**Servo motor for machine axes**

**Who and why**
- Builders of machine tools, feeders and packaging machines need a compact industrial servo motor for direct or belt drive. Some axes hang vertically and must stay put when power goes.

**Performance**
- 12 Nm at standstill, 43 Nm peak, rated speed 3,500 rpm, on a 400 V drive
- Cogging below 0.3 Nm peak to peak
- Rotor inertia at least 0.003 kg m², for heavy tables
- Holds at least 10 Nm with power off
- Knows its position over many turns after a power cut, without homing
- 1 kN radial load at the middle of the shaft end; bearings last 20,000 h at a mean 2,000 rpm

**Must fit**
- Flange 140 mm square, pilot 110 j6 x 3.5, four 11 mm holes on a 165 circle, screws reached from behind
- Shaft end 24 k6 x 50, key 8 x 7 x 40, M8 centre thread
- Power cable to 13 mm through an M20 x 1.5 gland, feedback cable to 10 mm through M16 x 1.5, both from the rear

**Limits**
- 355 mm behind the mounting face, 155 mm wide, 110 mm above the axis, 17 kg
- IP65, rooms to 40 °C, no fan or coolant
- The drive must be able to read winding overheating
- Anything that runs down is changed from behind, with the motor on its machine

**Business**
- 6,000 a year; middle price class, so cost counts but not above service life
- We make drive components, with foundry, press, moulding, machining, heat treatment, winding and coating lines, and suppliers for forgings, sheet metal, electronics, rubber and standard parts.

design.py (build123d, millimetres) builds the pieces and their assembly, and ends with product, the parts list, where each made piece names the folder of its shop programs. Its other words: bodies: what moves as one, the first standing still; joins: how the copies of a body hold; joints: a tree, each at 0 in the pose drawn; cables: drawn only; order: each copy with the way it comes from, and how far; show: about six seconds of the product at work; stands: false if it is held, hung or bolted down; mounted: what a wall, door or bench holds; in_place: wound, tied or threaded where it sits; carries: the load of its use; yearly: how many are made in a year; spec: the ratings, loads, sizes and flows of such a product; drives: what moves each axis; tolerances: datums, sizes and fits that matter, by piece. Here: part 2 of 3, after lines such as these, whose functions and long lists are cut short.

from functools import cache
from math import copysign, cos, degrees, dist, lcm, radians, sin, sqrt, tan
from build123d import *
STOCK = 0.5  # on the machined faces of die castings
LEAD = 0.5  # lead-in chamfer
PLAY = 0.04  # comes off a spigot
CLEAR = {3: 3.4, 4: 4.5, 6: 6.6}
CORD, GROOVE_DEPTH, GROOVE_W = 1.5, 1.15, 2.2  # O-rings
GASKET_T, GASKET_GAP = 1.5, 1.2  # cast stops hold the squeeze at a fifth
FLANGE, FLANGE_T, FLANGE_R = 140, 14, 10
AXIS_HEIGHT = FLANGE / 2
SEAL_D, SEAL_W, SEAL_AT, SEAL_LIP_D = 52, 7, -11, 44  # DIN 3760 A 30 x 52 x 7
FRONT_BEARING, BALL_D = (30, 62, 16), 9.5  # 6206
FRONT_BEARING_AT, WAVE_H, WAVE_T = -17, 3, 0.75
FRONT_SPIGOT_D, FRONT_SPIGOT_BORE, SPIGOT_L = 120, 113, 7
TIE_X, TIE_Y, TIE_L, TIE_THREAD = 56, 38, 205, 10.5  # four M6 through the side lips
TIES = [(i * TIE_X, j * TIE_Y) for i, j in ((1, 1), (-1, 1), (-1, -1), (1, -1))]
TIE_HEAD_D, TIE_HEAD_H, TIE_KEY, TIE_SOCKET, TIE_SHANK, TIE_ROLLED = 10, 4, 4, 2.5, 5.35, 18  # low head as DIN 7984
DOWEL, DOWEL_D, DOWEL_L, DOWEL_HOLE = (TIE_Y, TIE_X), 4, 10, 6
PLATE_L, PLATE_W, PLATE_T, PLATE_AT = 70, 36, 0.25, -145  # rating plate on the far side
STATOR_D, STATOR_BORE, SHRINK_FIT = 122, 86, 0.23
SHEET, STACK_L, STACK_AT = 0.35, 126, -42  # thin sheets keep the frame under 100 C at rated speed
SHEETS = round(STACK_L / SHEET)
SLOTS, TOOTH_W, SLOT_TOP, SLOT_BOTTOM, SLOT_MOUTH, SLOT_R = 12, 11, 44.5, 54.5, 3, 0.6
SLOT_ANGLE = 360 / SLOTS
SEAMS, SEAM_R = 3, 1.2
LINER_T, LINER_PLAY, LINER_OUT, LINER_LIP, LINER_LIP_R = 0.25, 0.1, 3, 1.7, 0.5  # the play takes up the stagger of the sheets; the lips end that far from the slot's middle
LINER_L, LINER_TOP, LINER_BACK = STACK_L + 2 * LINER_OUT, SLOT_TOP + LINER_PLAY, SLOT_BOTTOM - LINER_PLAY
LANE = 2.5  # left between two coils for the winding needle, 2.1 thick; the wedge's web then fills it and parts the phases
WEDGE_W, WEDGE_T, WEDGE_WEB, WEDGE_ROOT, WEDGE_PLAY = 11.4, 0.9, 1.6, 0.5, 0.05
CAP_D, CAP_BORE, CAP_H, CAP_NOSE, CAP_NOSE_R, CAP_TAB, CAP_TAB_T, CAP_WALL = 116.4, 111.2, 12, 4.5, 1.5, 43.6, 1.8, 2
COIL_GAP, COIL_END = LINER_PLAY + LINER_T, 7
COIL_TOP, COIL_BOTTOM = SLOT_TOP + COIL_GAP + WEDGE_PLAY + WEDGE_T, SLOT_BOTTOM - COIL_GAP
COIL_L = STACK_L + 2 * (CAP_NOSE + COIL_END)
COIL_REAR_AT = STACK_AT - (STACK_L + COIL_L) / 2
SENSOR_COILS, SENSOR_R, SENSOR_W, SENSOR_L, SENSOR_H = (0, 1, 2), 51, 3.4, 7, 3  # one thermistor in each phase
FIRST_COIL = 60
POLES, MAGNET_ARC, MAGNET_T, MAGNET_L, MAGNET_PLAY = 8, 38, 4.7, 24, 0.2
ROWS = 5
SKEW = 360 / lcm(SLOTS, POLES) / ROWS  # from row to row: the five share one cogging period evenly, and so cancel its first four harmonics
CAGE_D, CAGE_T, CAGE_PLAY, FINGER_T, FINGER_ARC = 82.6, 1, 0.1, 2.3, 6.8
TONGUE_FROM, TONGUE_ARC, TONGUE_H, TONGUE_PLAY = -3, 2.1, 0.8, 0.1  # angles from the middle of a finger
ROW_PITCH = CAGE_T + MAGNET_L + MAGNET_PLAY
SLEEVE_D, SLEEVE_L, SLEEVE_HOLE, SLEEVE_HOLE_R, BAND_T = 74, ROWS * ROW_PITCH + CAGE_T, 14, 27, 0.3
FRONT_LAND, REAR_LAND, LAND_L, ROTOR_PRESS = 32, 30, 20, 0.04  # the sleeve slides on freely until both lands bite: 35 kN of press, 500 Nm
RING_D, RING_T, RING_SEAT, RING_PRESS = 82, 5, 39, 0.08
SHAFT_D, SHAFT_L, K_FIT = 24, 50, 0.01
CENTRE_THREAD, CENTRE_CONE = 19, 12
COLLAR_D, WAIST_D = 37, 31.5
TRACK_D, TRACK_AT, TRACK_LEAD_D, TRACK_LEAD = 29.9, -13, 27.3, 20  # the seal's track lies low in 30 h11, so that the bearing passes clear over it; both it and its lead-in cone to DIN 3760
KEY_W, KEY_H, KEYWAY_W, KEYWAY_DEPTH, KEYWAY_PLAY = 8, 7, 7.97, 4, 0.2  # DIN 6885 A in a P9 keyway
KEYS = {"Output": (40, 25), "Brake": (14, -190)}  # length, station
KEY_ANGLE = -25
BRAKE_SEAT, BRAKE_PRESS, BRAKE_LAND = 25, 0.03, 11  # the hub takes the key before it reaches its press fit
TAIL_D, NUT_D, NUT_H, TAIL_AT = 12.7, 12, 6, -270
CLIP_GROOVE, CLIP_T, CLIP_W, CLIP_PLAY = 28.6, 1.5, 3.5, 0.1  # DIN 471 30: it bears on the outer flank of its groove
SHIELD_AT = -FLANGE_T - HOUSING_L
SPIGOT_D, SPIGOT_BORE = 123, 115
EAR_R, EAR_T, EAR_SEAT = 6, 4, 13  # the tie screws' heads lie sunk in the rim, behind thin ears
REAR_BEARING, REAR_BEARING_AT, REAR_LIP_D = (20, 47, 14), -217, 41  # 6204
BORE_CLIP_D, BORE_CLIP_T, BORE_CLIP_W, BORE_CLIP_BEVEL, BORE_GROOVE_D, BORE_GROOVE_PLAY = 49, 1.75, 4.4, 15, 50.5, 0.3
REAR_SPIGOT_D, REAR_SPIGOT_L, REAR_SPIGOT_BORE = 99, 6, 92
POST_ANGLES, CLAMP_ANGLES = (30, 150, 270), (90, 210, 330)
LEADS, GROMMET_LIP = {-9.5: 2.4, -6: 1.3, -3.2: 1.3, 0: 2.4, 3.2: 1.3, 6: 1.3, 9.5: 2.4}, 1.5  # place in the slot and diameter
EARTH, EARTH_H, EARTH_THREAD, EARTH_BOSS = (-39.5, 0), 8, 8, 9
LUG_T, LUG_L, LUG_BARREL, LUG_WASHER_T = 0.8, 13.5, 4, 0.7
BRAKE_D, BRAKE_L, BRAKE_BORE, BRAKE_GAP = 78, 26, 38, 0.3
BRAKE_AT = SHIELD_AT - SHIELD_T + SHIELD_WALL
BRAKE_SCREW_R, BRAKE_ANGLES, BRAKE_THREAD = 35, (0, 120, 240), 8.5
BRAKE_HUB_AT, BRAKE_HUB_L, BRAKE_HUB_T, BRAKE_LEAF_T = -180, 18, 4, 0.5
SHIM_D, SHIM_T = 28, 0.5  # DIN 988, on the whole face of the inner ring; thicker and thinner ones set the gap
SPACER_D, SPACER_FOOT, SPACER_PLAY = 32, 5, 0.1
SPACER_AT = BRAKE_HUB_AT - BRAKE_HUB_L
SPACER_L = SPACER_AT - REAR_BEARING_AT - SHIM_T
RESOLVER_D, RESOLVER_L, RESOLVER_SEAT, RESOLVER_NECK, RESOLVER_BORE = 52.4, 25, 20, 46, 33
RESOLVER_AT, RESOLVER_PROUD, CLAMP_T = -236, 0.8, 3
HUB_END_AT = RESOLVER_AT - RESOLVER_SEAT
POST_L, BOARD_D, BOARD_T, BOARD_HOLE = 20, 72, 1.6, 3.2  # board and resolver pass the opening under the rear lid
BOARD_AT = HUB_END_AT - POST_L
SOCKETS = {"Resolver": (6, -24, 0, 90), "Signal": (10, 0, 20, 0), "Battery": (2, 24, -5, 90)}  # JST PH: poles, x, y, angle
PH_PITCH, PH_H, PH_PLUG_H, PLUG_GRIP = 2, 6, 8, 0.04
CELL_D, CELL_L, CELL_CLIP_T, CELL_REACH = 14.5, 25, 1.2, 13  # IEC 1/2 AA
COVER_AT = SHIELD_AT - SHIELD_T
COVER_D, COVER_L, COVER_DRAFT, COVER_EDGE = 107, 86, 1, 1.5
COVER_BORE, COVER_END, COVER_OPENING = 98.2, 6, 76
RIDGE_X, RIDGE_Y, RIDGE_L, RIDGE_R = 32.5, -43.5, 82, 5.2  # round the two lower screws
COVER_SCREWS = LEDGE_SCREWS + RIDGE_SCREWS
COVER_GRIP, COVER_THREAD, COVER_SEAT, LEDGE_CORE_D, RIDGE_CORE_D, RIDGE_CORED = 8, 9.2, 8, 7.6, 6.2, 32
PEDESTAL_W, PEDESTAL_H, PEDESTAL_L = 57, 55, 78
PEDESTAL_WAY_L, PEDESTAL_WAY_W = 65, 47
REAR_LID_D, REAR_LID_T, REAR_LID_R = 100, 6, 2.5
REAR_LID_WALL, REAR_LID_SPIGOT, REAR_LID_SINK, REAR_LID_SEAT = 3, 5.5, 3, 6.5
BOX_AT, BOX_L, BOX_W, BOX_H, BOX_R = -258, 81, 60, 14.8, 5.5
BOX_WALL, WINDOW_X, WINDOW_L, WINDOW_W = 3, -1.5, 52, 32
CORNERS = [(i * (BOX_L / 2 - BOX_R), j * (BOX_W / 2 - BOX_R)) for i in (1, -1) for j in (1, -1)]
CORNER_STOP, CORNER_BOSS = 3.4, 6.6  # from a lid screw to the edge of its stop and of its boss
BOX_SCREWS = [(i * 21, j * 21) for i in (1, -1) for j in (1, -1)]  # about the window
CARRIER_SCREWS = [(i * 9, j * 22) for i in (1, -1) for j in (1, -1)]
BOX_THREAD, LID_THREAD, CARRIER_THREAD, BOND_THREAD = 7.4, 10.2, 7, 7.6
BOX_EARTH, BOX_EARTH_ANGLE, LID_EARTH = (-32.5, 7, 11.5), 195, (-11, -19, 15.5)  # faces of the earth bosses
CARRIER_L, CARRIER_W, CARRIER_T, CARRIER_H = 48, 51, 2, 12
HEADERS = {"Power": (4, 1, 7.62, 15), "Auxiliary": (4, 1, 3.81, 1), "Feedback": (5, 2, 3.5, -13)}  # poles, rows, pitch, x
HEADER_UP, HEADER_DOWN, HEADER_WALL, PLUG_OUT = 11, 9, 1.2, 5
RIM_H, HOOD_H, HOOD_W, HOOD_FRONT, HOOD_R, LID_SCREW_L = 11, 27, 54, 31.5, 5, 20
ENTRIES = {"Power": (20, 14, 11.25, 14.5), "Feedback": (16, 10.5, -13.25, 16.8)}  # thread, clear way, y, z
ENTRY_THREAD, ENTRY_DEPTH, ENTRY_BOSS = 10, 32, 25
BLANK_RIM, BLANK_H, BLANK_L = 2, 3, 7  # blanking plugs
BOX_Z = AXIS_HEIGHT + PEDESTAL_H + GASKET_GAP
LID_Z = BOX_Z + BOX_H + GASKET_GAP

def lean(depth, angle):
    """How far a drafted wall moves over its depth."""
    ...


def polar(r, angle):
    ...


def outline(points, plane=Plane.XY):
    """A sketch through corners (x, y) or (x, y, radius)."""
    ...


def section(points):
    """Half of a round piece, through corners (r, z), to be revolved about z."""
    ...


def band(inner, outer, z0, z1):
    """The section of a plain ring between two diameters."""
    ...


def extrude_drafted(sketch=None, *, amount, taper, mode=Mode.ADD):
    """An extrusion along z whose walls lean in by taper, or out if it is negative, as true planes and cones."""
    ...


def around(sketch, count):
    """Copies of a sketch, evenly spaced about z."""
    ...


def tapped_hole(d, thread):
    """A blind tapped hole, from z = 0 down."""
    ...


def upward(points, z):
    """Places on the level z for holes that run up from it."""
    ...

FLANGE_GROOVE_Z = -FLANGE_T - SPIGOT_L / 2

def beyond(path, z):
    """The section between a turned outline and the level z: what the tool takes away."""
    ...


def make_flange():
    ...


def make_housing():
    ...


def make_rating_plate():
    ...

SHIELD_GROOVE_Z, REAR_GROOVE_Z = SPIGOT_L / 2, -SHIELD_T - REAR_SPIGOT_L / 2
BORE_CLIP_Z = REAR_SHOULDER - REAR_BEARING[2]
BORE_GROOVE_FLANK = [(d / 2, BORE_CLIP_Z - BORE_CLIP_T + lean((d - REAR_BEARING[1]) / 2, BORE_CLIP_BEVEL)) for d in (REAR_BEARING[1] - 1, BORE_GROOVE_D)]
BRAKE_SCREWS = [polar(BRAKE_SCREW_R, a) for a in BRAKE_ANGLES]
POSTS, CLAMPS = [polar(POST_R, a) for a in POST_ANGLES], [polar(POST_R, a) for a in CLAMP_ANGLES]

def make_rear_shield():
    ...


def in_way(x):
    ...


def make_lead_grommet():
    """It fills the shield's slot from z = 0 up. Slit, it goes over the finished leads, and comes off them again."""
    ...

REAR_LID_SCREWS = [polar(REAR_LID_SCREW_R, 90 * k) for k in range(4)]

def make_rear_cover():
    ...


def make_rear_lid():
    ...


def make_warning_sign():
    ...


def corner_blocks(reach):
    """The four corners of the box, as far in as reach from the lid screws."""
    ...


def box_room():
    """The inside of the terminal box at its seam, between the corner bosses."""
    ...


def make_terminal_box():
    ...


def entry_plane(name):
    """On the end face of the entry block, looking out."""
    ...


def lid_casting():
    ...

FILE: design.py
def make_box_lid():
    with BuildPart() as lid:
        add(lid_casting())
        for name, (d, *_) in ENTRIES.items():
            with Locations(entry_plane(name)):
                add(tapped_hole(d, ENTRY_THREAD), mode=Mode.SUBTRACT)
        with Locations(*CORNERS):
            Hole(CLEAR[4] / 2)
        with Locations(*upward([LID_EARTH[:2]], LID_EARTH[2])):
            add(tapped_hole(4, BOND_THREAD), mode=Mode.SUBTRACT)
    return lid.part


def make_box_gasket():
    with BuildPart() as gasket:
        with BuildSketch():
            RectangleRounded(PEDESTAL_L - 2, PEDESTAL_W - 2, 3)
            RectangleRounded(PEDESTAL_WAY_L + 2.2, PEDESTAL_WAY_W + 1.2, 3, mode=Mode.SUBTRACT)
        extrude(amount=GASKET_T)
    return gasket.part


def make_lid_gasket():
    """It runs inside the four stops, so that no screw passes through it."""
    with BuildPart() as gasket:
        with BuildSketch():
            Rectangle(BOX_L, BOX_W)
            add(corner_blocks(CORNER_STOP + 0.3), mode=Mode.SUBTRACT)
            add(offset(box_room(), -0.3, mode=Mode.PRIVATE), mode=Mode.SUBTRACT)
        extrude(amount=GASKET_T)
    return gasket.part


def header_size(name):
    """A header's body along x and y."""
    poles, rows, pitch, _ = HEADERS[name]
    return rows * pitch + 2 * HEADER_WALL + (1.5 if pitch < 5 else 0), poles * pitch + 2 * HEADER_WALL


def header_pins(name):
    poles, rows, pitch, _ = HEADERS[name]
    return [((j - (rows - 1) / 2) * pitch, (k - (poles - 1) / 2) * pitch) for j in range(rows) for k in range(poles)]


def make_terminal_carrier():
    with BuildPart() as carrier:
        with BuildSketch():
            RectangleRounded(CARRIER_L, CARRIER_W, 3)
        extrude_drafted(amount=CARRIER_T, taper=1)
        # Barriers between the power, auxiliary and feedback headers
        with BuildSketch(Plane.XY.offset(CARRIER_T)), Locations((7.4, 0), (-5.3, 0)):
            SlotOverall(34, 1.6, rotation=90)
        extrude_drafted(amount=6, taper=1)
        for name, (*_, x) in HEADERS.items():
            with BuildSketch(), Locations((x, 0)):
                Rectangle(*[v + 0.2 for v in header_size(name)])
            extrude_drafted(amount=CARRIER_T, taper=-1, mode=Mode.SUBTRACT)
        with BuildSketch(), Locations(*CARRIER_SCREWS):
            Circle(CLEAR[3] / 2)
        extrude_drafted(amount=CARRIER_T, taper=-1, mode=Mode.SUBTRACT)
    return carrier.part


# ---------------------------------------------------------------- stator

def slot_half(s, inset=0.0):
    """Half the width of a slot at the distance s from the axis."""
    half = radians(SLOT_ANGLE / 2)
    return (s * sin(half) - TOOTH_W / 2 - inset) / cos(half)


def slot_corners():
    """The slot that lies along x, with its mouth."""
    side = [(STATOR_BORE / 2 - 1.5, SLOT_MOUTH / 2), (SLOT_TOP, SLOT_MOUTH / 2, 0.3), (SLOT_TOP, slot_half(SLOT_TOP), 0.4), (SLOT_BOTTOM, slot_half(SLOT_BOTTOM), SLOT_R)]
    return side + [(x, -y, *r) for x, y, *r in reversed(side)]


def make_lamination():
    with BuildPart() as lamination:
        with BuildSketch():
            Circle((STATOR_D + SHRINK_FIT) / 2)
            Circle(STATOR_BORE / 2, mode=Mode.SUBTRACT)
            slot = outline(slot_corners())
            with PolarLocations(0, SLOTS, SLOT_ANGLE / 2):
                add(slot, mode=Mode.SUBTRACT)
            # Grooves for the three weld seams, which also clock the sheets in the stacking jig
            with PolarLocations(STATOR_D / 2, SEAMS, 90):
                Circle(SEAM_R, mode=Mode.SUBTRACT)
        extrude(amount=SHEET)
    return lamination.part


def make_slot_liner():
    """Its back lies on z = 0 and its length along x."""
    depth = LINER_BACK - LINER_TOP
    side = [(slot_half(LINER_BACK, LINER_PLAY), 0, SLOT_R), (slot_half(LINER_TOP, LINER_PLAY), depth, LINER_LIP_R), (LINER_LIP, depth), (LINER_LIP, depth - LINER_T),
            (slot_half(LINER_TOP + LINER_T, COIL_GAP), depth - LINER_T, LINER_LIP_R - LINER_T), (slot_half(COIL_BOTTOM, COIL_GAP), LINER_T, SLOT_R - LINER_T)]
    with BuildPart() as liner:
        extrude(outline(side + [(-x, y, *r) for x, y, *r in reversed(side)], Plane.YZ), amount=LINER_L / 2, both=True)
    return liner.part


def make_slot_wedge():
    """A T as long as the coils, along x: the strip, above z = 0, shuts the slot, and the web below it stands between two phases."""
    with BuildPart() as wedge:
        with BuildSketch() as strip:
            Rectangle(COIL_L, WEDGE_W)
            chamfer(strip.vertices(), WEDGE_W / 3)
        extrude_drafted(amount=WEDGE_T, taper=1)
        with BuildSketch():
            SlotOverall(COIL_L - 2, WEDGE_WEB)
        extrude_drafted(amount=COIL_TOP - COIL_BOTTOM + 2 * WEDGE_PLAY, taper=1)
        fillet(wedge.faces().filter_by(Axis.Z).sort_by(Axis.Z)[1].inner_wires()[0].edges(), WEDGE_ROOT)
    return wedge.part


@cache
def nose_pockets():
    """The hollows of the end insulator's noses, which open toward the stack."""
    with BuildPart() as pockets:
        with BuildSketch(), PolarLocations(CAP_TAB + CAP_WALL, SLOTS):
            RectangleRounded(CAP_BORE / 2 - CAP_TAB - CAP_WALL - 0.5, TOOTH_W - 2 * CAP_WALL, 1, align=(Align.MIN, Align.CENTER))
        extrude_drafted(amount=CAP_NOSE - CAP_WALL, taper=2)
    return pockets.part


def make_end_insulator():
    half = TOOTH_W / 2
    with BuildPart() as cap:
        revolve(section([(CAP_BORE / 2, 0), (CAP_D / 2, 0), (CAP_D / 2 - lean(CAP_H, 1), CAP_H), (CAP_BORE / 2 + lean(CAP_H, 1), CAP_H)]), Axis.Z)
        # A rounded nose on each tooth, which backs the liners' ends, and a tab that keeps the end turns out of the bore
        nose = outline([(-half, 0), (half, 0), (half - 0.15, CAP_NOSE, CAP_NOSE_R), (0.15 - half, CAP_NOSE, CAP_NOSE_R)], Plane.YZ.offset(CAP_TAB + 1))
        tab = outline([(CAP_TAB, -half), (CAP_TAB + CAP_TAB_T, -half), (CAP_TAB + CAP_TAB_T, half), (CAP_TAB, half)])
        extrude(around(nose, SLOTS), amount=CAP_BORE / 2 - CAP_TAB)
        extrude_drafted(around(tab, SLOTS), amount=CAP_H, taper=1)
        add(nose_pockets(), mode=Mode.SUBTRACT)
    return cap.part


def on_tooth(s, across):
    """A place in a slot, given along and across the slot's middle, as it lies along and across the tooth beside it."""
    c, n = polar(1, SLOT_ANGLE / 2)
    return s * c + across * n, s * n - across * c


def make_coil():
    """24 turns of two wires, laid one after the other, round the tooth that lies along x; copper fills 55% of this section."""
    near, long = TOOTH_W / 2 + COIL_GAP, STACK_L + 2 * CAP_NOSE
    first, top, bottom = on_tooth(COIL_TOP, slot_half(COIL_TOP, COIL_GAP))[0], on_tooth(COIL_TOP, LANE / 2), on_tooth(COIL_BOTTOM, LANE / 2)
    lane = first, top[1] + lean(first - top[0], SLOT_ANGLE / 2)
    last = on_tooth(COIL_BOTTOM, slot_half(COIL_BOTTOM, COIL_GAP) - 3 * SLOT_R)
    with BuildPart() as coil:
        for (distance, far), end in ((lane, COIL_END), (bottom, COIL_END), (last, last[1] - near)):
            with BuildSketch(Plane.YZ.offset(distance)):
                RectangleRounded(2 * far, long + 2 * end, far - near + CAP_NOSE_R)
        loft(ruled=True)
        # In the slots the first turns lie on the wedges
        for side in (1, -1):
            extrude(outline([(x, side * y) for x, y in ((first, near), lane, top)]), amount=STACK_L / 2, both=True)
        with BuildSketch(Plane.YZ):
            RectangleRounded(2 * near, long, CAP_NOSE_R)
        extrude(amount=STATOR_D, mode=Mode.SUBTRACT)
    return coil.part


def make_thermistor():
    """The bead in its two shrunk sleeves."""
    with BuildPart() as sensor:
        Box(SENSOR_W, SENSOR_L, SENSOR_H, align=(Align.CENTER, Align.CENTER, Align.MAX))
        fillet(sensor.edges().filter_by(Axis.Y), 0.8)
    return sensor.part


def make_star_splice():
    with BuildPart() as splice:
        Cylinder(2.5, 7, align=(Align.CENTER, Align.CENTER, Align.MAX))
        chamfer(splice.edges().sort_by(Axis.Z)[0], 0.4)
    return splice.part


# ---------------------------------------------------------------- rotor

COLLAR_FRONT, COLLAR_REAR = FRONT_BEARING_AT - FRONT_BEARING[2], STACK_AT + RING_T
REAR_CLIP_AT, NUT_AT = REAR_BEARING_AT - REAR_BEARING[2], RESOLVER_AT - RESOLVER_L
REAR_LAND_Z = LAND_L - SLEEVE_L - RING_T  # in the sleeve
# Diameter and rear station of each step, from the shaft end to the tail
ENDS = {"end": (SHAFT_D + K_FIT, 0), "seal track": (TRACK_D, TRACK_AT), "front bearing": (FRONT_BEARING[0] + K_FIT, COLLAR_FRONT), "collar": (COLLAR_D, COLLAR_REAR),
        "front land": (FRONT_LAND + ROTOR_PRESS, COLLAR_REAR - LAND_L - 2), "waist": (WAIST_D, STACK_AT + REAR_LAND_Z + 2), "rear land": (REAR_LAND + ROTOR_PRESS, BRAKE_HUB_AT),
        "brake": (BRAKE_SEAT + BRAKE_PRESS, BRAKE_HUB_AT - BRAKE_LAND), "spacer": (BRAKE_SEAT - PLAY, SPACER_AT - SPACER_L + SPACER_FOOT + 1),
        "rear bearing": (REAR_BEARING[0] + K_FIT, REAR_CLIP_AT + LEAD), "resolver": (TAIL_D - 0.02, NUT_AT + 1), "thread": (NUT_D, TAIL_AT)}
STEPS = {name: (d, front, rear) for (name, (d, rear)), front in zip(ENDS.items(), [SHAFT_L, *[rear for _, rear in ENDS.values()]])}
# Depth and angle of the lead-ins that aren't LEAD x 45 degrees
SHAFT_LEADS = {"end": (1, 45), "seal track": ((TRACK_D - TRACK_LEAD_D) / 2, TRACK_LEAD), "collar": (0, 45), "waist": (1, 60), "thread": (1, 45),
               **dict.fromkeys(("front bearing", "front land", "brake"), (1, 15))}
# Bottom diameter, front and rear station of the retaining ring's groove and of the thread's relief
GROOVES = [(CLIP_GROOVE, FRONT_BEARING_AT + CLIP_T, FRONT_BEARING_AT - CLIP_PLAY), (NUT_D - 1.6, NUT_AT + 1, NUT_AT - 1)]
KEY_SEATS = {"Output": SHAFT_D, "Brake": BRAKE_SEAT}
TAIL_CENTRE = 4


def shaft_outline(stock=None):
    """From the shaft end to the tail, with a lead-in on each step, no deeper than the step is high. stock: what is left a side on the named steps."""
    points, radii = [], [0, *[d / 2 + (stock or {}).get(name, 0) for name, (d, *_) in STEPS.items()], 0]
    for (name, (d, front, rear)), before, r, after in zip(STEPS.items(), radii, radii[1:], radii[2:]):
        lead, angle = SHAFT_LEADS.get(name, (LEAD, 45))
        foot = max(d / 2 - lead, min(before, after))
        run = (r - foot) / tan(radians(angle))
        points += [(foot, front), (r, front - run), (r, rear)] if front > COLLAR_FRONT else [(r, front), (r, rear + run), (foot, rear)]
    return [p for p, last in zip(points, [(0, 0), *points]) if dist(p, last) > 1e-6]


def make_shaft():
    with BuildPart() as shaft:
        revolve(section([(0, SHAFT_L), *shaft_outline(), (TAIL_CENTRE / 2, TAIL_AT), (0, TAIL_AT + TAIL_CENTRE / 2 / tan(radians(30)))]), Axis.Z)
        for d, front, rear in GROOVES:
            revolve(band(d, COLLAR_D, rear, front), Axis.Z, mode=Mode.SUBTRACT)
        with Locations((0, 0, SHAFT_L)):
            add(tapped_hole(8, CENTRE_THREAD), mode=Mode.SUBTRACT)
        revolve(section([(0, SHAFT_L), (CENTRE_CONE / 2, SHAFT_L), (0, SHAFT_L - CENTRE_CONE / 2 / tan(radians(30)))]), Axis.Z, mode=Mode.SUBTRACT)
        for name, (length, station) in KEYS.items():
            with BuildSketch(Plane.YZ.offset(KEY_SEATS[name] / 2 - KEYWAY_DEPTH)), Locations((0, station)):
                SlotOverall(length + KEYWAY_PLAY, KEYWAY_W, rotation=90)
            extrude(amount=KEY_H, mode=Mode.SUBTRACT)
    return shaft.part


def make_key(length):
    with BuildPart() as key:
        with BuildSketch(Plane.YZ):
            SlotOverall(length, KEY_W, rotation=90)
        extrude(amount=KEY_H)
        chamfer(key.faces().sort_by(Axis.X)[-1].edges(), 0.3)
    return key.part


def chamfered_ring(inner, outer, length, lead=LEAD):
    """The section of a ring from z = 0 down, with its four edges broken."""
    a, b = inner / 2, outer / 2
    return section([(a + lead, 0), (b - lead, 0), (b, -lead), (b, lead - length), (b - lead, -length), (a + lead, -length), (a, lead - length), (a, -lead)])


SLEEVE_HOLES = [polar(SLEEVE_HOLE_R, 360 / POLES * (k + 0.5)) for k in range(POLES)]
HUB_KEYWAY = KEY_H - KEYWAY_DEPTH + 0.3
SLEEVE_BORE = [(FRONT_LAND / 2 + LEAD, RING_T), (FRONT_LAND / 2, RING_T - LEAD), (FRONT_LAND / 2, REAR_LAND_Z + 1), (REAR_LAND / 2, REAR_LAND_Z - 1),
               (REAR_LAND / 2, LEAD - SLEEVE_L - RING_T), (REAR_LAND / 2 + LEAD, -SLEEVE_L - RING_T)]


def sleeve_end(face, way):
    """One end of the rotor sleeve, from the tip of the balance ring's seat to the magnets' seat."""
    seat, tip = (RING_SEAT + RING_PRESS) / 2, face + way * RING_T
    return [(seat - LEAD, tip), (seat, tip - way * LEAD), (seat, face), (SLEEVE_D / 2 - LEAD, face), (SLEEVE_D / 2, face - way * LEAD)]


def make_rotor_sleeve():
    with BuildPart() as sleeve:
        revolve(section([*sleeve_end(0, 1), *reversed(sleeve_end(-SLEEVE_L, -1)), *reversed(SLEEVE_BORE)]), Axis.Z)
        # One lightening hole under the middle of each pole, where the yoke carries little flux
        with Locations(*SLEEVE_HOLES):
            Hole(SLEEVE_HOLE / 2)
    return sleeve.part


def make_balance_ring():
    with BuildPart() as ring:
        revolve(chamfered_ring(RING_SEAT, RING_D, RING_T), Axis.Z)
    return ring.part


def sector(inner, outer, start, arc):
    """A sketch of a part of a ring, between two radii."""
    with BuildSketch() as part:
        with BuildLine():
            CenterArc((0, 0), inner, start, arc)
            CenterArc((0, 0), outer, start, arc)
            for angle in (start, start + arc):
                Line(polar(inner, angle), polar(outer, angle))
        make_face()
    face = part.face()
    return face if face.normal_at().Z > 0 else -face


def make_magnet_cage():
    """A ring with a finger between each two magnets of a row. The fingers' tongues enter the notches of the next cage, and set it on by the skew."""
    r = (SLEEVE_D + CAGE_PLAY) / 2
    finger = Plane.XY.offset(-CAGE_T) * sector(r, r + FINGER_T, -FINGER_ARC / 2, FINGER_ARC)
    tongue = Plane.XY.offset(-ROW_PITCH) * sector(r + 0.3, r + FINGER_T - 0.3, TONGUE_FROM, TONGUE_ARC)
    notch = sector(r - 1, r + FINGER_T - 0.1, TONGUE_FROM - SKEW - TONGUE_PLAY, TONGUE_ARC + 2 * TONGUE_PLAY)
    with BuildPart() as cage:
        revolve(band(2 * r, CAGE_D, -CAGE_T, 0), Axis.Z)
        for k in range(POLES):
            extrude(finger.rotate(Axis.Z, 360 / POLES * k), amount=CAGE_T - ROW_PITCH, taper=0.5)
            extrude(tongue.rotate(Axis.Z, 360 / POLES * k), amount=-TONGUE_H, taper=2)
            extrude(notch.rotate(Axis.Z, 360 / POLES * k), amount=-CAGE_T, mode=Mode.SUBTRACT)
    return cage.part


def make_magnet():
    with BuildPart() as magnet:
        revolve(band(SLEEVE_D, SLEEVE_D + 2 * MAGNET_T, -MAGNET_L, 0).rotate(Axis.Z, -MAGNET_ARC / 2), Axis.Z, MAGNET_ARC)
    return magnet.part


def make_rotor_band():
    with BuildPart() as tape:
        revolve(band(SLEEVE_D + 2 * MAGNET_T, SLEEVE_D + 2 * (MAGNET_T + BAND_T), -SLEEVE_L, 0), Axis.Z)
    return tape.part


SPACER_EDGE = 0.3
BRAKE_SPACER_BORE = [(BRAKE_SEAT / 2 + SPACER_EDGE, 0), (BRAKE_SEAT / 2, -SPACER_EDGE), (BRAKE_SEAT / 2, SPACER_FOOT - SPACER_L), ((REAR_BEARING[0] + SPACER_PLAY) / 2 + SPACER_EDGE, SPACER_FOOT - SPACER_L),
                     ((REAR_BEARING[0] + SPACER_PLAY) / 2, SPACER_FOOT - SPACER_L - SPACER_EDGE)]
RESOLVER_SPACER_BORE = [((TAIL_D + SPACER_PLAY) / 2 + SPACER_EDGE, 0), ((TAIL_D + SPACER_PLAY) / 2, -SPACER_EDGE)]
RESOLVER_SPACER_L = REAR_CLIP_AT - RESOLVER_AT


def spacer_section(d, length, bore_path):
    """A sleeve from z = 0 down, whose bore follows the path and then runs on straight."""
    r, inner, edge = d / 2, bore_path[-1][0], SPACER_EDGE
    return section([*bore_path, (inner, edge - length), (inner + edge, -length), (r - edge, -length), (r, edge - length), (r, -edge), (r - edge, 0)])


def make_brake_spacer():
    """It backs the brake's hub, and is the shoulder of the rear bearing."""
    with BuildPart() as spacer:
        revolve(spacer_section(SPACER_D, SPACER_L, BRAKE_SPACER_BORE), Axis.Z)
    return spacer.part


def make_resolver_spacer():
    with BuildPart() as spacer:
        revolve(spacer_section(SHIM_D, RESOLVER_SPACER_L, RESOLVER_SPACER_BORE), Axis.Z)
    return spacer.part


# ---------------------------------------------------------------- bearings, seals, fasteners

def make_rear_bearing_ring(outer):
    """The inner ring, or the outer ring with balls and shields, standing on z = 0."""
    bore_d, outside, width = REAR_BEARING
    land = bore_d + 0.32 * (outside - bore_d)
    with BuildPart() as ring:
        if outer:
            shield = outside - 0.32 * (outside - bore_d)
            revolve(section([(land / 2 + 0.1, 0.5), (shield / 2, 0.5), (shield / 2, 0), (outside / 2 - 0.3, 0), (outside / 2, 0.3), (outside / 2, width - 0.3), (outside / 2 - 0.3, width),
                             (shield / 2, width), (shield / 2, width - 0.5), (land / 2 + 0.1, width - 0.5)]), Axis.Z)
        else:
            revolve(section([(bore_d / 2 + LEAD, 0), (land / 2, 0), (land / 2, width), (bore_d / 2 + LEAD, width), (bore_d / 2, width - LEAD), (bore_d / 2, LEAD)]), Axis.Z)
    return ring.part


def make_front_bearing_ring(outer):
    """The inner ring with its raceway, or the outer ring with its two shields and the balls as one round ring."""
    bore_d, outside, width = FRONT_BEARING
    pitch_r, land, rim = (bore_d + outside) / 4, bore_d / 2 + 5.1, outside / 2 - 5.1
    with BuildPart() as ring:
        revolve(chamfered_ring(*((2 * rim, outside) if outer else (bore_d, 2 * land)), width, 0.3).moved(Pos(0, 0, width)), Axis.Z)
        with Locations((0, 0, width / 2)):
            Torus(pitch_r, BALL_D / 2 + (0 if outer else 0.02), mode=Mode.ADD if outer else Mode.SUBTRACT)
        for z in (0.5, width - 1.5) * outer:
            revolve(band(2 * land + 0.2, 2 * rim + 1, z, z + 1), Axis.Z)
    return ring.part


def clip_outline(seat, breadth):
    """A retaining ring with its gap and two lugs; a negative breadth for one that sits in a bore."""
    lug_r = seat / 2 + breadth * 0.85
    with BuildSketch() as clip:
        Circle(max(seat / 2, seat / 2 + breadth))
        Circle(min(seat / 2, seat / 2 + breadth), mode=Mode.SUBTRACT)
        with Locations((-lug_r, 3.2), (-lug_r, -3.2)):
            Circle(2)
            Circle(0.9, mode=Mode.SUBTRACT)
        Rectangle(seat, 2, align=(Align.MAX, Align.CENTER), mode=Mode.SUBTRACT)
    return clip.sketch


def make_front_retaining_ring():
    with BuildPart() as clip:
        extrude(clip_outline(CLIP_GROOVE, CLIP_W), amount=CLIP_T)
    return clip.part


def make_bore_retaining_ring():
    """Its flat side is on z = 0."""
    with BuildPart() as clip:
        extrude(clip_outline(BORE_CLIP_D, -BORE_CLIP_W), amount=BORE_CLIP_T)
        revolve(beyond([(r, BORE_CLIP_Z - z) for r, z in BORE_GROOVE_FLANK], 2 * BORE_CLIP_T), Axis.Z, mode=Mode.SUBTRACT)
    return clip.part


def make_wave_spring():
    """Four waves of strip with a gap, drawn 0.1 into each of the faces that it presses on."""
    r, rise = FRONT_BEARING[1] / 2 - 2.5, (WAVE_H + 0.2 - WAVE_T) / 2
    with BuildPart() as spring:
        for angle in (22.5 + 7.5 * k for k in range(48)):
            with BuildSketch(Plane((*polar(r, angle), WAVE_H / 2 + rise * cos(radians(4 * angle))), x_dir=(*polar(1, angle), 0), z_dir=(*polar(1, angle + 90), 0))):
                Rectangle(4.2, WAVE_T)
        loft()
    return spring.part


def make_shaft_seal():
    """Its closed side is at z = SEAL_W; the lip is drawn 0.2 into the shaft."""
    r, outer = TRACK_D / 2, SEAL_D / 2 + 0.1
    with BuildPart() as seal:
        revolve(section([(outer - 0.6, 0), (outer, 0.8), (outer, SEAL_W - 0.4), (outer - 0.4, SEAL_W), (r + 5, SEAL_W), (r + 4.5, SEAL_W - 0.6), (r + 1.2, SEAL_W - 0.6), (r + 1, 4), (r - 0.2, 2),
                         (r + 0.9, 0.8), (r + 2.8, 0.8), (r + 2.8, SEAL_W - 2), (outer - 1.8, SEAL_W - 2), (outer - 1.8, 0)]), Axis.Z)
    return seal.part


def make_o_ring(bore_d):
    with BuildPart() as ring:
        Torus((bore_d + CORD) / 2, CORD / 2)
    return ring.part


def make_cap_screw(d, length):
    """ISO 4762."""
    head, key = {3: (5.5, 2.5), 4: (7, 3)}[d]
    with BuildPart() as screw:
        revolve(section([(0, -length), (0.39 * d, -length), (d / 2, 0.11 * d - length), (d / 2, 0), (head / 2, 0), (head / 2, 0.9 * d), (0.45 * head, d), (0, d)]), Axis.Z)
        with BuildSketch(Plane.XY.offset(d)):
            RegularPolygon(key / 2, 6, major_radius=False)
        extrude(amount=-0.55 * d, mode=Mode.SUBTRACT)
    return screw.part


TIE_HEAD = [(TIE_SHANK / 2, -0.3), (TIE_SHANK / 2 + 0.3, 0), (TIE_HEAD_D / 2, 0), (TIE_HEAD_D / 2, TIE_HEAD_H - 0.4), (TIE_HEAD_D / 2 - 0.4, TIE_HEAD_H), (0, TIE_HEAD_H)]

def make_tie_screw():
    """Longer than the standard M6 screws; its shank is at the thread's pitch diameter."""
    with BuildPart() as screw:
        revolve(section([(0, -TIE_L), (3, -TIE_L), (3, TIE_ROLLED - TIE_L), (TIE_SHANK / 2, TIE_ROLLED - TIE_L), *TIE_HEAD]), Axis.Z)
        with BuildSketch(Plane.XY.offset(TIE_HEAD_H)):
            RegularPolygon(TIE_KEY / 2, 6, major_radius=False)
        extrude(amount=-TIE_SOCKET, mode=Mode.SUBTRACT)
    return screw.part


def make_lid_screw():
    """ISO 7380 M4."""
    with BuildPart() as screw:
        revolve(section([(0, -LID_SCREW_L), (1.55, -LID_SCREW_L), (2, 0.5 - LID_SCREW_L), (2, 0), (3.8, 0), (3.8, 0.35), (3.1, 1.6, 2.5), (1.55, 2.2), (0, 2.2)]), Axis.Z)
        with BuildSketch(Plane.XY.offset(2.2)):
            RegularPolygon(1.25, 6, major_radius=False)
        extrude(amount=-1.5, mode=Mode.SUBTRACT)
    return screw.part


def make_dowel(d, length):
    """ISO 2338."""
    with BuildPart() as dowel:
        Cylinder(d / 2, length, align=(Align.CENTER, Align.CENTER, Align.MIN))
        chamfer(dowel.edges().filter_by(GeomType.CIRCLE), d / 10)
    return dowel.part


def make_resolver_nut():
    with BuildPart() as nut:
        with BuildSketch():
            RegularPolygon(9, 6, major_radius=False)
        extrude(amount=NUT_H)
        revolve(section([(NUT_D / 2, 0), (9, 0), (11, 1.6), (11, NUT_H - 1.6), (9, NUT_H), (NUT_D / 2, NUT_H)]), Axis.Z, mode=Mode.INTERSECT)
    return nut.part


def make_blanking_plug(d):
    r, head = d / 2, d / 2 + BLANK_RIM
    with BuildPart() as plug:
        revolve(section([(0, -BLANK_L), (r - 0.8, -BLANK_L), (r, 0.8 - BLANK_L), (r, 0), (head, 0), (head, BLANK_H - 0.8), (head - 0.8, BLANK_H), (0, BLANK_H)]), Axis.Z)
        with Locations((0, 0, BLANK_H)):
            Box(11, 1.6, 3, mode=Mode.SUBTRACT)
    return plug.part


# ---------------------------------------------------------------- brake and resolver

BRAKE_COIL = (48, 67, 12, BRAKE_L - 2)  # inner and outer diameter, rear and front face
BRAKE_MAGNET = (BRAKE_BORE, 61, 5, 7)  # magnetised along the axis, between the two poles
BRAKE_WELL, BRAKE_BYPASS = 63, 0.6  # the coil turns the magnet's flux aside, across this gap round the inner pole's foot


def make_brake_body():
    """The outer pole, with its back on z = 0."""
    with BuildPart() as body:
        revolve(chamfered_ring(BRAKE_BORE, BRAKE_D, BRAKE_L).moved(Pos(0, 0, BRAKE_L)), Axis.Z)
        revolve(band(0, BRAKE_WELL, BRAKE_MAGNET[2], BRAKE_L), Axis.Z, mode=Mode.SUBTRACT)
        revolve(band(0, *BRAKE_COIL[1:3], BRAKE_L), Axis.Z, mode=Mode.SUBTRACT)
        with Locations(*BRAKE_SCREWS):
            Cylinder(2, BRAKE_THREAD, align=(Align.CENTER, Align.CENTER, Align.MIN), mode=Mode.SUBTRACT)
    return body.part


def make_brake_inner_pole():
    """It stands on the magnet, and no iron joins it to the outer pole."""
    with BuildPart() as pole:
        revolve(band(BRAKE_BORE, BRAKE_WELL - 2 * BRAKE_BYPASS, BRAKE_MAGNET[3], BRAKE_COIL[2]), Axis.Z)
        revolve(band(BRAKE_BORE, BRAKE_COIL[0], BRAKE_COIL[2], BRAKE_L), Axis.Z)
    return pole.part


def make_brake_insert(size):
    """The brake's coil or its ring magnet."""
    with BuildPart() as ring:
        revolve(band(*size), Axis.Z)
    return ring.part


def make_brake_armature():
    """Keyed hub, flat spring and armature disc, riveted together; drawn released."""
    leaf = -BRAKE_HUB_T - BRAKE_LEAF_T
    face = BRAKE_AT + BRAKE_L + BRAKE_GAP - BRAKE_HUB_AT
    with BuildPart() as armature:
        revolve(chamfered_ring(BRAKE_SEAT, BRAKE_BORE - 3, BRAKE_HUB_L), Axis.Z)
        revolve(band(BRAKE_BORE - 5, 66, -BRAKE_HUB_T, 0), Axis.Z)
        revolve(band(50, 70, leaf, -BRAKE_HUB_T), Axis.Z)
        revolve(band(BRAKE_BORE + 1, BRAKE_D, face, leaf), Axis.Z)
        with PolarLocations(29, 3, 60):
            Cylinder(3, 1.5, align=(Align.CENTER, Align.CENTER, Align.MIN))
        Box(BRAKE_SEAT / 2 + HUB_KEYWAY, KEY_W + 0.04, BRAKE_HUB_L, align=(Align.MIN, Align.CENTER, Align.MAX), mode=Mode.SUBTRACT)
    return armature.part


def make_brake_shim():
    with BuildPart() as shim:
        revolve(band(REAR_BEARING[0] + SPACER_PLAY, SHIM_D, 0, SHIM_T), Axis.Z)
    return shim.part


def make_resolver_stator():
    """Case with the two-phase winding in front and the outer half of the ring transformer behind."""
    r, step = RESOLVER_BORE / 2, -RESOLVER_SEAT - RESOLVER_PROUD
    with BuildPart() as stator:
        revolve(section([(r + 7.5, 0), (RESOLVER_D / 2 - LEAD, 0), (RESOLVER_D / 2, -LEAD), (RESOLVER_D / 2, step), (RESOLVER_NECK / 2, step), (RESOLVER_NECK / 2, -RESOLVER_L), (r, -RESOLVER_L),
                         (r, -17), (r + 2, -17), (r + 2, -13), (r, -13), (r, -5), (r + 1.5, -5), (r + 1.5, -0.8, 2), (r + 7, -0.8, 2), (r + 7, -5), (r + 7.5, -5)]), Axis.Z)
    return stator.part


def make_resolver_rotor():
    """Sleeve with the wound rotor and the spool of the ring transformer."""
    r, sleeve = RESOLVER_BORE / 2 - 0.3, 9.5
    with BuildPart() as rotor:
        revolve(section([(TAIL_D / 2 + LEAD, 0), (sleeve, 0), (sleeve, -1.5), (r - 2, -1.5, 1.5), (r - 2, -5), (r, -5), (r, -13), (r - 2, -13), (r - 2, -16, 1.5), (sleeve, -16), (sleeve, -17), (r, -17),
                         (r, -19), (r - 2.5, -19), (r - 2.5, -22.5), (r, -22.5), (r, -24.5), (sleeve, -24.5), (sleeve, -RESOLVER_L), (TAIL_D / 2, -RESOLVER_L), (TAIL_D / 2, -LEAD)]), Axis.Z)
    return rotor.part


def make_resolver_clamp():
    """A strap: only its heel stands on z = 0, so that the screw draws its nose, toward -x, onto the resolver."""
    with BuildPart() as clamp:
        with BuildSketch():
            Circle(7)
            with Locations((3.5, 0)):
                Rectangle(8, 16, align=(Align.MIN, Align.CENTER), mode=Mode.SUBTRACT)
            Rectangle(16, 8, mode=Mode.INTERSECT)
        extrude(amount=RESOLVER_PROUD + CLAMP_T)
        with Locations((2, 0, 0)):
            Box(10, 10, RESOLVER_PROUD, align=(Align.MAX, Align.CENTER, Align.MIN), mode=Mode.SUBTRACT)
        Hole(1.6)
    return clamp.part


# ---------------------------------------------------------------- board, battery, connectors

BOARD_HOLES = [(-x, y) for x, y in POSTS]  # the board faces the rear


def make_feedback_board():
    with BuildPart() as board:
        with BuildSketch():
            Circle(BOARD_D / 2)
            with Locations(*BOARD_HOLES):
                Circle(BOARD_HOLE / 2, mode=Mode.SUBTRACT)
        extrude(amount=BOARD_T)
    return board.part


def make_board_post():
    with BuildPart() as post:
        with BuildSketch():
            RegularPolygon(2.75, 6, major_radius=False)
        extrude(amount=POST_L)
        Cylinder(1.5, 6, align=(Align.CENTER, Align.CENTER, Align.MAX))
        with Locations((0, 0, POST_L)):
            Hole(1.5, 8)
    return post.part


def make_battery():
    with BuildPart() as cell:
        Cylinder(CELL_D / 2, CELL_L, rotation=(0, 90, 0))
        fillet(cell.edges().filter_by(GeomType.CIRCLE), 0.8)
    return cell.part


def make_battery_clip():
    """A P-clip; its screw hole is at the origin."""
    r = CELL_D / 2 + CELL_CLIP_T
    with BuildPart() as clip:
        with BuildSketch(Plane.YZ):
            with Locations((CELL_REACH, r)):
                Circle(r)
            with Locations((-4, 0)):
                Rectangle(CELL_REACH + 3, 2 * CELL_CLIP_T, align=Align.MIN)
            with Locations((CELL_REACH, r)):
                Circle(CELL_D / 2, mode=Mode.SUBTRACT)
        extrude(amount=4.75, both=True)
        Hole(1.6)
    return clip.part


def make_socket(poles):
    """JST PH top entry; the slot in its wall keys the plug."""
    with BuildPart() as socket:
        Box((poles + 1) * PH_PITCH - 0.1, 4.5, PH_H, align=(Align.CENTER, Align.CENTER, Align.MIN))
        with Locations((0, 0, 1.5)):
            Box(poles * PH_PITCH + 0.9, 3.5, PH_H, align=(Align.CENTER, Align.CENTER, Align.MIN), mode=Mode.SUBTRACT)
            Box(poles * PH_PITCH - 3, 3, PH_H, align=(Align.CENTER, Align.MIN, Align.MIN), mode=Mode.SUBTRACT)
    return socket.part


def make_socket_plug(poles):
    with BuildPart() as plug:
        with Locations((0, 0, 1.5)):
            Box(poles * PH_PITCH + 0.9, 3.5 + PLUG_GRIP, PH_H - 1.5, align=(Align.CENTER, Align.CENTER, Align.MIN))
            Box(poles * PH_PITCH - 3.2, 2.25, PH_H - 1.5, align=(Align.CENTER, Align.MIN, Align.MIN))
        with Locations((0, 0, PH_H)):
            Box((poles + 1) * PH_PITCH - 0.2, 4.5, PH_PLUG_H - PH_H, align=(Align.CENTER, Align.CENTER, Align.MIN))
    return plug.part


def header_mouth(name, grip=0.0):
    """The mouth of a header; the cut corner keys the plug."""
    x, y = ((v + grip) / 2 - HEADER_WALL for v in header_size(name))
    return outline([(-x, -y), (x, -y), (x, y - 1.5), (x - 1.5, y), (-x, y)])


def make_header(name):
    """A feed-through header that snaps into the carrier, whose top is z = 0."""
    x, y = header_size(name)
    with BuildPart() as header:
        with Locations((0, 0, -HEADER_DOWN)):
            Box(x, y, HEADER_DOWN + HEADER_UP, align=(Align.CENTER, Align.CENTER, Align.MIN))
        Box(x, y + 3, 1.5, align=(Align.CENTER, Align.CENTER, Align.MIN))
        for side in (1, -1):
            barb = [(side * y / 2, -CARRIER_T), (side * (y / 2 + 0.6), -CARRIER_T), (side * y / 2, -CARRIER_T - 2.5)]
            extrude(outline(barb, Plane.YZ), amount=x / 2 - 1.5, both=True)
        extrude(Plane.XY.offset(2) * header_mouth(name), amount=HEADER_UP, mode=Mode.SUBTRACT)
        extrude(Plane.XY.offset(-1) * header_mouth(name), amount=-HEADER_DOWN, mode=Mode.SUBTRACT)
        with Locations((0, 0, 2)), Locations(*header_pins(name)):
            Box(*[HEADERS[name][2] / 4] * 2, HEADER_UP - 4, align=(Align.CENTER, Align.CENTER, Align.MIN))
    return header.part


def make_header_plug(name):
    with BuildPart() as plug:
        extrude(Plane.XY.offset(-1) * header_mouth(name, PLUG_GRIP), amount=1 - HEADER_DOWN)
        with Locations((0, 0, -HEADER_DOWN)):
            Box(*[v - 1.4 for v in header_size(name)], PLUG_OUT, align=(Align.CENTER, Align.CENTER, Align.MAX))
    return plug.part


def make_earth_lug():
    with BuildPart() as lug:
        with BuildSketch():
            Circle(4)
            Rectangle(4, 8, align=(Align.CENTER, Align.MIN))
            Circle(2.15, mode=Mode.SUBTRACT)
        extrude(amount=LUG_T)
        with Locations((0, LUG_L - 3.5, LUG_BARREL / 2)):
            Cylinder(LUG_BARREL / 2, 7, rotation=(90, 0, 0))
    return lug.part


def make_earth_washer():
    with BuildPart() as washer:
        revolve(band(4.3, 8, 0, LUG_WASHER_T), Axis.Z)
    return washer.part


# ---------------------------------------------------------------- places

def on_axis(station, angle=0.0, at=(0, 0)):
    """A place whose z points the way of the shaft end."""
    return Location((station, 0, AXIS_HEIGHT)) * Plane.YZ.location * Location((*at, 0)) * Rot(0, 0, angle)


def from_rear(station, at=(0, 0), angle=0.0):
    """A place whose z points to the rear."""
    return on_axis(station, angle, at) * Rot(0, 180, 0)


def in_slot(k, distance):
    """A place in the slot after the coil k, whose x runs along the shaft and whose z points to the axis."""
    return on_axis(STACK_AT - STACK_L / 2, coil_angle(k) + SLOT_ANGLE / 2) * Location((distance, 0, 0), (0, -90, 0))


def key_place(name):
    return on_axis(KEYS[name][1], KEY_ANGLE) * Location((KEY_SEATS[name] / 2 - KEYWAY_DEPTH, 0, 0))


def on_board(name):
    _, x, y, angle = SOCKETS[name]
    return from_rear(BOARD_AT) * Location((x, y, BOARD_T), (0, 0, angle))


def in_carrier(name):
    return Location((BOX_AT + HEADERS[name][3], 0, BOX_Z + CARRIER_H + CARRIER_T))


def coil_angle(k):
    return FIRST_COIL + SLOT_ANGLE * k


EARTH_AT = COVER_AT - STOCK - EARTH_H
# The earth screws of shield, box and lid, on bosses that stay bare; each lug's barrel points along y
EARTHS = [from_rear(EARTH_AT, EARTH, 180), Location((BOX_AT, 0, BOX_Z)) * Location(BOX_EARTH, (0, 0, BOX_EARTH_ANGLE)), Location((BOX_AT, 0, LID_Z)) * Location(LID_EARTH, (180, 0, -90))]
SPLICE_ANGLE = -75
SPLICE_AT, SPLICE_R = STACK_AT - STACK_L - CAP_H, (CAP_D + CAP_BORE) / 4
CLIP_PLACE = from_rear(BOARD_AT - BOARD_T, POSTS[2])
CELL_PLACE = CLIP_PLACE * Location((0, CELL_REACH, CELL_D / 2 + CELL_CLIP_T))
CAGES = [(KEY_ANGLE + SKEW * (row - (ROWS - 1) / 2), STACK_AT - ROW_PITCH * row) for row in range(ROWS)]
MAGNETS = [(angle + 360 / POLES * (pole + 0.5), station - CAGE_T - MAGNET_PLAY / 2) for angle, station in CAGES for pole in range(POLES)]

if __name__ == "__main__":
    lamination, liner, wedge, coil, magnet = make_lamination(), make_slot_liner(), make_slot_wedge(), make_coil(), make_magnet()
    insulator, balance_ring, dowel, cage = make_end_insulator(), make_balance_ring(), make_dowel(DOWEL_D, DOWEL_L), make_magnet_cage()
    clamp, post, lid_screw = make_resolver_clamp(), make_board_post(), make_lid_screw()
    tie_screw, brake_screw, cover_screw = make_tie_screw(), make_cap_screw(4, 12), make_cap_screw(4, RIDGE_L + COVER_GRIP)
    m4x10, m4x8, m3x10, m3x8 = make_cap_screw(4, 10), make_cap_screw(4, 8), make_cap_screw(3, 10), make_cap_screw(3, 8)
    thermistor, lug, washer = make_thermistor(), make_earth_lug(), make_earth_washer()
    box, lid, window = Location((BOX_AT, 0, BOX_Z)), Location((BOX_AT, 0, LID_Z)), Location((BOX_AT + WINDOW_X, 0, BOX_Z))
    squeeze = Location((0, 0, -(GASKET_T + GASKET_GAP) / 2))
    assembly = Compound(children=[
        on_axis(-FLANGE_T) * make_housing(),  # Housing-1
        on_axis(0) * make_flange(),  # Flange-1
        on_axis(SHIELD_AT) * make_rear_shield(),  # Rear shield-1
        on_axis(COVER_AT) * make_rear_cover(),  # Rear cover-1
        on_axis(COVER_AT - COVER_L) * make_rear_lid(),  # Rear lid-1
        box * make_terminal_box(),  # Terminal box-1
        lid * make_box_lid(),  # Box lid-1
        window * squeeze * make_box_gasket(),  # Box gasket-1
        lid * squeeze * make_lid_gasket(),  # Lid gasket-1
        Location((PLATE_AT, FLANGE / 2, AXIS_HEIGHT), (-90, 0, 0)) * make_rating_plate(),  # Rating plate-1
        from_rear(COVER_AT - COVER_L - REAR_LID_T) * make_warning_sign(),  # Warning sign-1
        *[on_axis(STACK_AT - SHEET * (k + 1)) * lamination for k in range(SHEETS)],  # Lamination
        on_axis(STACK_AT) * insulator,  # End insulator-1
        from_rear(STACK_AT - STACK_L) * insulator,  # End insulator-2
        *[in_slot(k, LINER_BACK) * liner for k in range(SLOTS)],  # Slot liner
        *[in_slot(k, COIL_TOP) * wedge for k in range(SLOTS)],  # Slot wedge
        *[on_axis(STACK_AT - STACK_L / 2, coil_angle(k)) * coil for k in range(SLOTS)],  # Coil
        *[on_axis(COIL_REAR_AT, coil_angle(k), polar(SENSOR_R, coil_angle(k))) * thermistor for k in SENSOR_COILS],  # Thermistor
        on_axis(SPLICE_AT, 0, polar(SPLICE_R, SPLICE_ANGLE)) * make_star_splice(),  # Star splice-1
        on_axis(0, KEY_ANGLE) * make_shaft(),  # Shaft-1
        key_place("Output") * make_key(KEYS["Output"][0]),  # Output key-1
        key_place("Brake") * make_key(KEYS["Brake"][0]),  # Brake key-1
        on_axis(STACK_AT, KEY_ANGLE) * make_rotor_sleeve(),  # Rotor sleeve-1
        *[on_axis(station) * balance_ring for station in (COLLAR_REAR, STACK_AT - SLEEVE_L)],  # Balance ring
        *[on_axis(station, angle) * cage for angle, station in CAGES],  # Magnet cage
        *[on_axis(station, angle) * magnet for angle, station in MAGNETS],  # Magnet
        on_axis(STACK_AT) * make_rotor_band(),  # Rotor band-1
        on_axis(COLLAR_FRONT) * make_front_bearing_ring(False),  # Front bearing inner ring-1
        on_axis(COLLAR_FRONT) * make_front_bearing_ring(True),  # Front bearing outer ring-1
        on_axis(REAR_CLIP_AT) * make_rear_bearing_ring(False),  # Rear bearing inner ring-1
        on_axis(REAR_CLIP_AT) * make_rear_bearing_ring(True),  # Rear bearing outer ring-1
        on_axis(FRONT_BEARING_AT) * make_front_retaining_ring(),  # Front retaining ring-1
        from_rear(REAR_CLIP_AT) * make_bore_retaining_ring(),  # Bore retaining ring-1
        on_axis(FRONT_BEARING_AT) * make_wave_spring(),  # Wave spring-1
        on_axis(SEAL_AT) * make_shaft_seal(),  # Shaft seal-1
        on_axis(FLANGE_GROOVE_Z) * make_o_ring(FRONT_SPIGOT_D - 2 * CORD),  # Flange O-ring-1
        on_axis(SHIELD_AT + SHIELD_GROOVE_Z) * make_o_ring(SPIGOT_D - 2 * CORD),  # Housing O-ring-1
        on_axis(SHIELD_AT + REAR_GROOVE_Z) * make_o_ring(REAR_SPIGOT_D - 2 * CORD),  # Cover O-ring-1
        on_axis(COVER_AT - COVER_L + REAR_LID_SPIGOT / 2) * make_o_ring(COVER_OPENING - 2 * CORD),  # Rear lid O-ring-1
        on_axis(-FLANGE_T - DOWEL_HOLE, 0, DOWEL) * dowel,  # Dowel-1
        from_rear(SHIELD_AT + DOWEL_HOLE, DOWEL) * dowel,  # Dowel-2
        on_axis(BRAKE_AT) * make_brake_body(),  # Brake body-1
        on_axis(BRAKE_AT) * make_brake_inner_pole(),  # Brake inner pole-1
        on_axis(BRAKE_AT) * make_brake_insert(BRAKE_MAGNET),  # Brake magnet-1
        on_axis(BRAKE_AT) * make_brake_insert(BRAKE_COIL),  # Brake coil-1
        on_axis(BRAKE_HUB_AT, KEY_ANGLE) * make_brake_armature(),  # Brake armature-1
        on_axis(SPACER_AT) * make_brake_spacer(),  # Brake spacer-1
        on_axis(REAR_BEARING_AT) * make_brake_shim(),  # Brake shim-1
        on_axis(REAR_CLIP_AT) * make_resolver_spacer(),  # Resolver spacer-1
        on_axis(RESOLVER_AT) * make_resolver_stator(),  # Resolver stator-1
        on_axis(RESOLVER_AT) * make_resolver_rotor(),  # Resolver rotor-1
        from_rear(NUT_AT) * make_resolver_nut(),  # Resolver nut-1
        *[from_rear(HUB_END_AT, p, a + 180) * clamp for p, a in zip(CLAMPS, CLAMP_ANGLES)],  # Resolver clamp
        *[from_rear(HUB_END_AT, p) * post for p in POSTS],  # Board post
        from_rear(BOARD_AT) * make_feedback_board(),  # Feedback board-1
        on_board("Resolver") * make_socket(SOCKETS["Resolver"][0]),  # Resolver socket-1
        on_board("Signal") * make_socket(SOCKETS["Signal"][0]),  # Signal socket-1
        on_board("Battery") * make_socket(SOCKETS["Battery"][0]),  # Battery socket-1
        on_board("Resolver") * make_socket_plug(SOCKETS["Resolver"][0]),  # Resolver plug-1
        on_board("Signal") * make_socket_plug(SOCKETS["Signal"][0]),  # Signal plug-1
        on_board("Battery") * make_socket_plug(SOCKETS["Battery"][0]),  # Battery plug-1
        CLIP_PLACE * make_battery_clip(),  # Battery clip-1
        CELL_PLACE * make_battery(),  # Battery-1
        box * Location((0, 0, CARRIER_H)) * make_terminal_carrier(),  # Terminal carrier-1
        in_carrier("Power") * make_header("Power"),  # Power header-1
        in_carrier("Auxiliary") * make_header("Auxiliary"),  # Auxiliary header-1
        in_carrier("Feedback") * make_header("Feedback"),  # Feedback header-1
        in_carrier("Power") * make_header_plug("Power"),  # Power plug-1
        in_carrier("Auxiliary") * make_header_plug("Auxiliary"),  # Auxiliary plug-1
        in_carrier("Feedback") * make_header_plug("Feedback"),  # Feedback plug-1
        lid * entry_plane("Feedback").location * make_blanking_plug(ENTRIES["Feedback"][0]),  # Blanking plug-1
        lid * entry_plane("Power").location * make_blanking_plug(ENTRIES["Power"][0]),  # Power blanking plug-1
        on_axis(COVER_AT - STOCK) * make_lead_grommet(),  # Lead grommet-1
        *[place * lug for place in EARTHS],  # Earth lug
        *[place * Location((0, 0, LUG_T)) * washer for place in EARTHS],  # Earth washer
        *[place * Location((0, 0, LUG_T + LUG_WASHER_T)) * m4x8 for place in EARTHS],  # Earth screw
        *[from_rear(SHIELD_AT - EAR_T, p) * tie_screw for p in TIES],  # Tie screw
        *[from_rear(COVER_AT - STOCK, p) * brake_screw for p in BRAKE_SCREWS],  # Brake screw
        *[from_rear(HUB_END_AT - RESOLVER_PROUD - CLAMP_T, p) * m3x8 for p in CLAMPS],  # Clamp screw
        *[from_rear(BOARD_AT - BOARD_T, p) * m3x8 for p in POSTS[:2]],  # Board screw
        CLIP_PLACE * Location((0, 0, 2 * CELL_CLIP_T)) * m3x10,  # Clip screw-1
        *[from_rear(COVER_AT - RIDGE_L, p) * cover_screw for p in COVER_SCREWS],  # Cover screw
        *[from_rear(COVER_AT - COVER_L - REAR_LID_T + REAR_LID_SINK, p) * m3x8 for p in REAR_LID_SCREWS],  # Rear lid screw
        *[window * Location((*p, BOX_WALL)) * m4x10 for p in BOX_SCREWS],  # Box screw
        *[box * Location((*p, CARRIER_H + CARRIER_T)) * m3x8 for p in CARRIER_SCREWS],  # Carrier screw
        *[lid * Location((*p, RIM_H)) * lid_screw for p in CORNERS],  # Lid screw
    ])


# ---------------------------------------------------------------- wiring

def point(x, y, station, way):
    """A cable point in the motor's section; way is (x, y, toward the shaft end)."""
    return ["frame", [station, x, AXIS_HEIGHT + y], [way[2], way[0], way[1]]]


def round_point(r, angle, station, way):
    """The same by radius and angle; way is (outward, round, toward the shaft end)."""
    (c, s), (out, on, fore) = polar(1, angle), way
    return point(r * c, r * s, station, (out * c - on * s, out * s + on * c, fore))


def cable(d, colour, through):
    return {"d": d, "finish": f"{colour} plastic", "through": through}


FORE, AFT, UP, DOWN = (0, 0, 1), (0, 0, -1), (0, 1, 0), (0, -1, 0)
LEAD_R, LEAD_SPREAD, ARCH_R, UNDER_R = 47.5, 3, 54, 37
PLUG_FOOT = BOX_Z + CARRIER_H + CARRIER_T - HEADER_DOWN - PLUG_OUT - AXIS_HEIGHT
PLUG_TOP = BOARD_AT - BOARD_T - PH_PLUG_H


def coil_start(k, way):
    return round_point(LEAD_R, coil_angle(k) - LEAD_SPREAD, COIL_REAR_AT, way)


def coil_finish(k):
    return round_point(LEAD_R, coil_angle(k) + LEAD_SPREAD, COIL_REAR_AT, AFT)


def jumper(k):
    """From the finish of coil k to the start of the next coil of its phase."""
    a = coil_angle(k)
    return [coil_finish(k), round_point(ARCH_R - 2, a + 15, COIL_REAR_AT - 9, (0.3, 1, -0.2)), round_point(ARCH_R, a + 45, COIL_REAR_AT - 12, (0, 1, -0.12)),
            round_point(ARCH_R - 2, a + 72, COIL_REAR_AT - 13, (-0.3, 1, 0.1)), coil_start(k + 3, FORE)]


def star_lead(k):
    a, top = coil_angle(k) - 360, COIL_REAR_AT - 19 - 1.5 * (k - 9)
    return [coil_finish(k), round_point(ARCH_R - 5, a - 12, top, (0.1, -1, 0)), round_point(SPLICE_R - 1.5, SPLICE_ANGLE + 12, top, (0.15, -1, 0)),
            round_point(SPLICE_R, SPLICE_ANGLE, SPLICE_AT - 7, FORE)]


def box_point(x, y, z, way):
    """A cable point in the terminal box, from the middle of its underside."""
    return ["frame", [BOX_AT + x, y, BOX_Z + z], list(way)]


def at_lug(k, way):
    """The mouth of an earth lug's barrel; way is 1 for a lead that leaves it and -1 for one that arrives."""
    mouth = EARTHS[k] * Location((0, LUG_L, LUG_BARREL / 2))
    return ["frame", [round(v, 2) for v in mouth.position], [round(way * v, 3) for v in mouth.y_axis.direction]]


def at_pole(name, pole, way):
    return point(header_pins(name)[pole][1], PLUG_FOOT, BOX_AT + HEADERS[name][3], way)


def through_grommet(x):
    return [point(*in_way(x), station, AFT) for station in (BRAKE_AT + 3, COVER_AT - STOCK - GROMMET_LIP - 1)]


def service_loop(r, start, turn, end, out, back):
    """Round the shield's hub from the angle start to the angle turn at the station out, and back to the angle end at the station back."""
    side, bend = copysign(1, turn - start), degrees(abs(out - back) / 2 / r)
    return [round_point(r, start, out, (0, side, 0)), round_point(r, turn, out, (0, side, 0)), round_point(r, turn + side * bend, (out + back) / 2, AFT if back < out else FORE),
            round_point(r, turn, back, (0, -side, 0)), round_point(r, end, back, (0, -side, 0))]


def to_power_plug(pole, x, r):
    return [*through_grommet(x), *service_loop(r, 74 - 1.5 * x, 15, 64 - 1.2 * x, -234, -250), at_pole("Power", pole, UP)]


def to_auxiliary_plug(pole, x):
    """Under the phase leads, and into a loop on the other side."""
    return [*through_grommet(x), point(x, sqrt(UNDER_R ** 2 - x ** 2), -234, AFT), *service_loop(UNDER_R + 1.5 * (3 - pole), 106 - 1.5 * x, 165, 112 - 1.5 * x, -243, -257), at_pole("Auxiliary", pole, UP)]
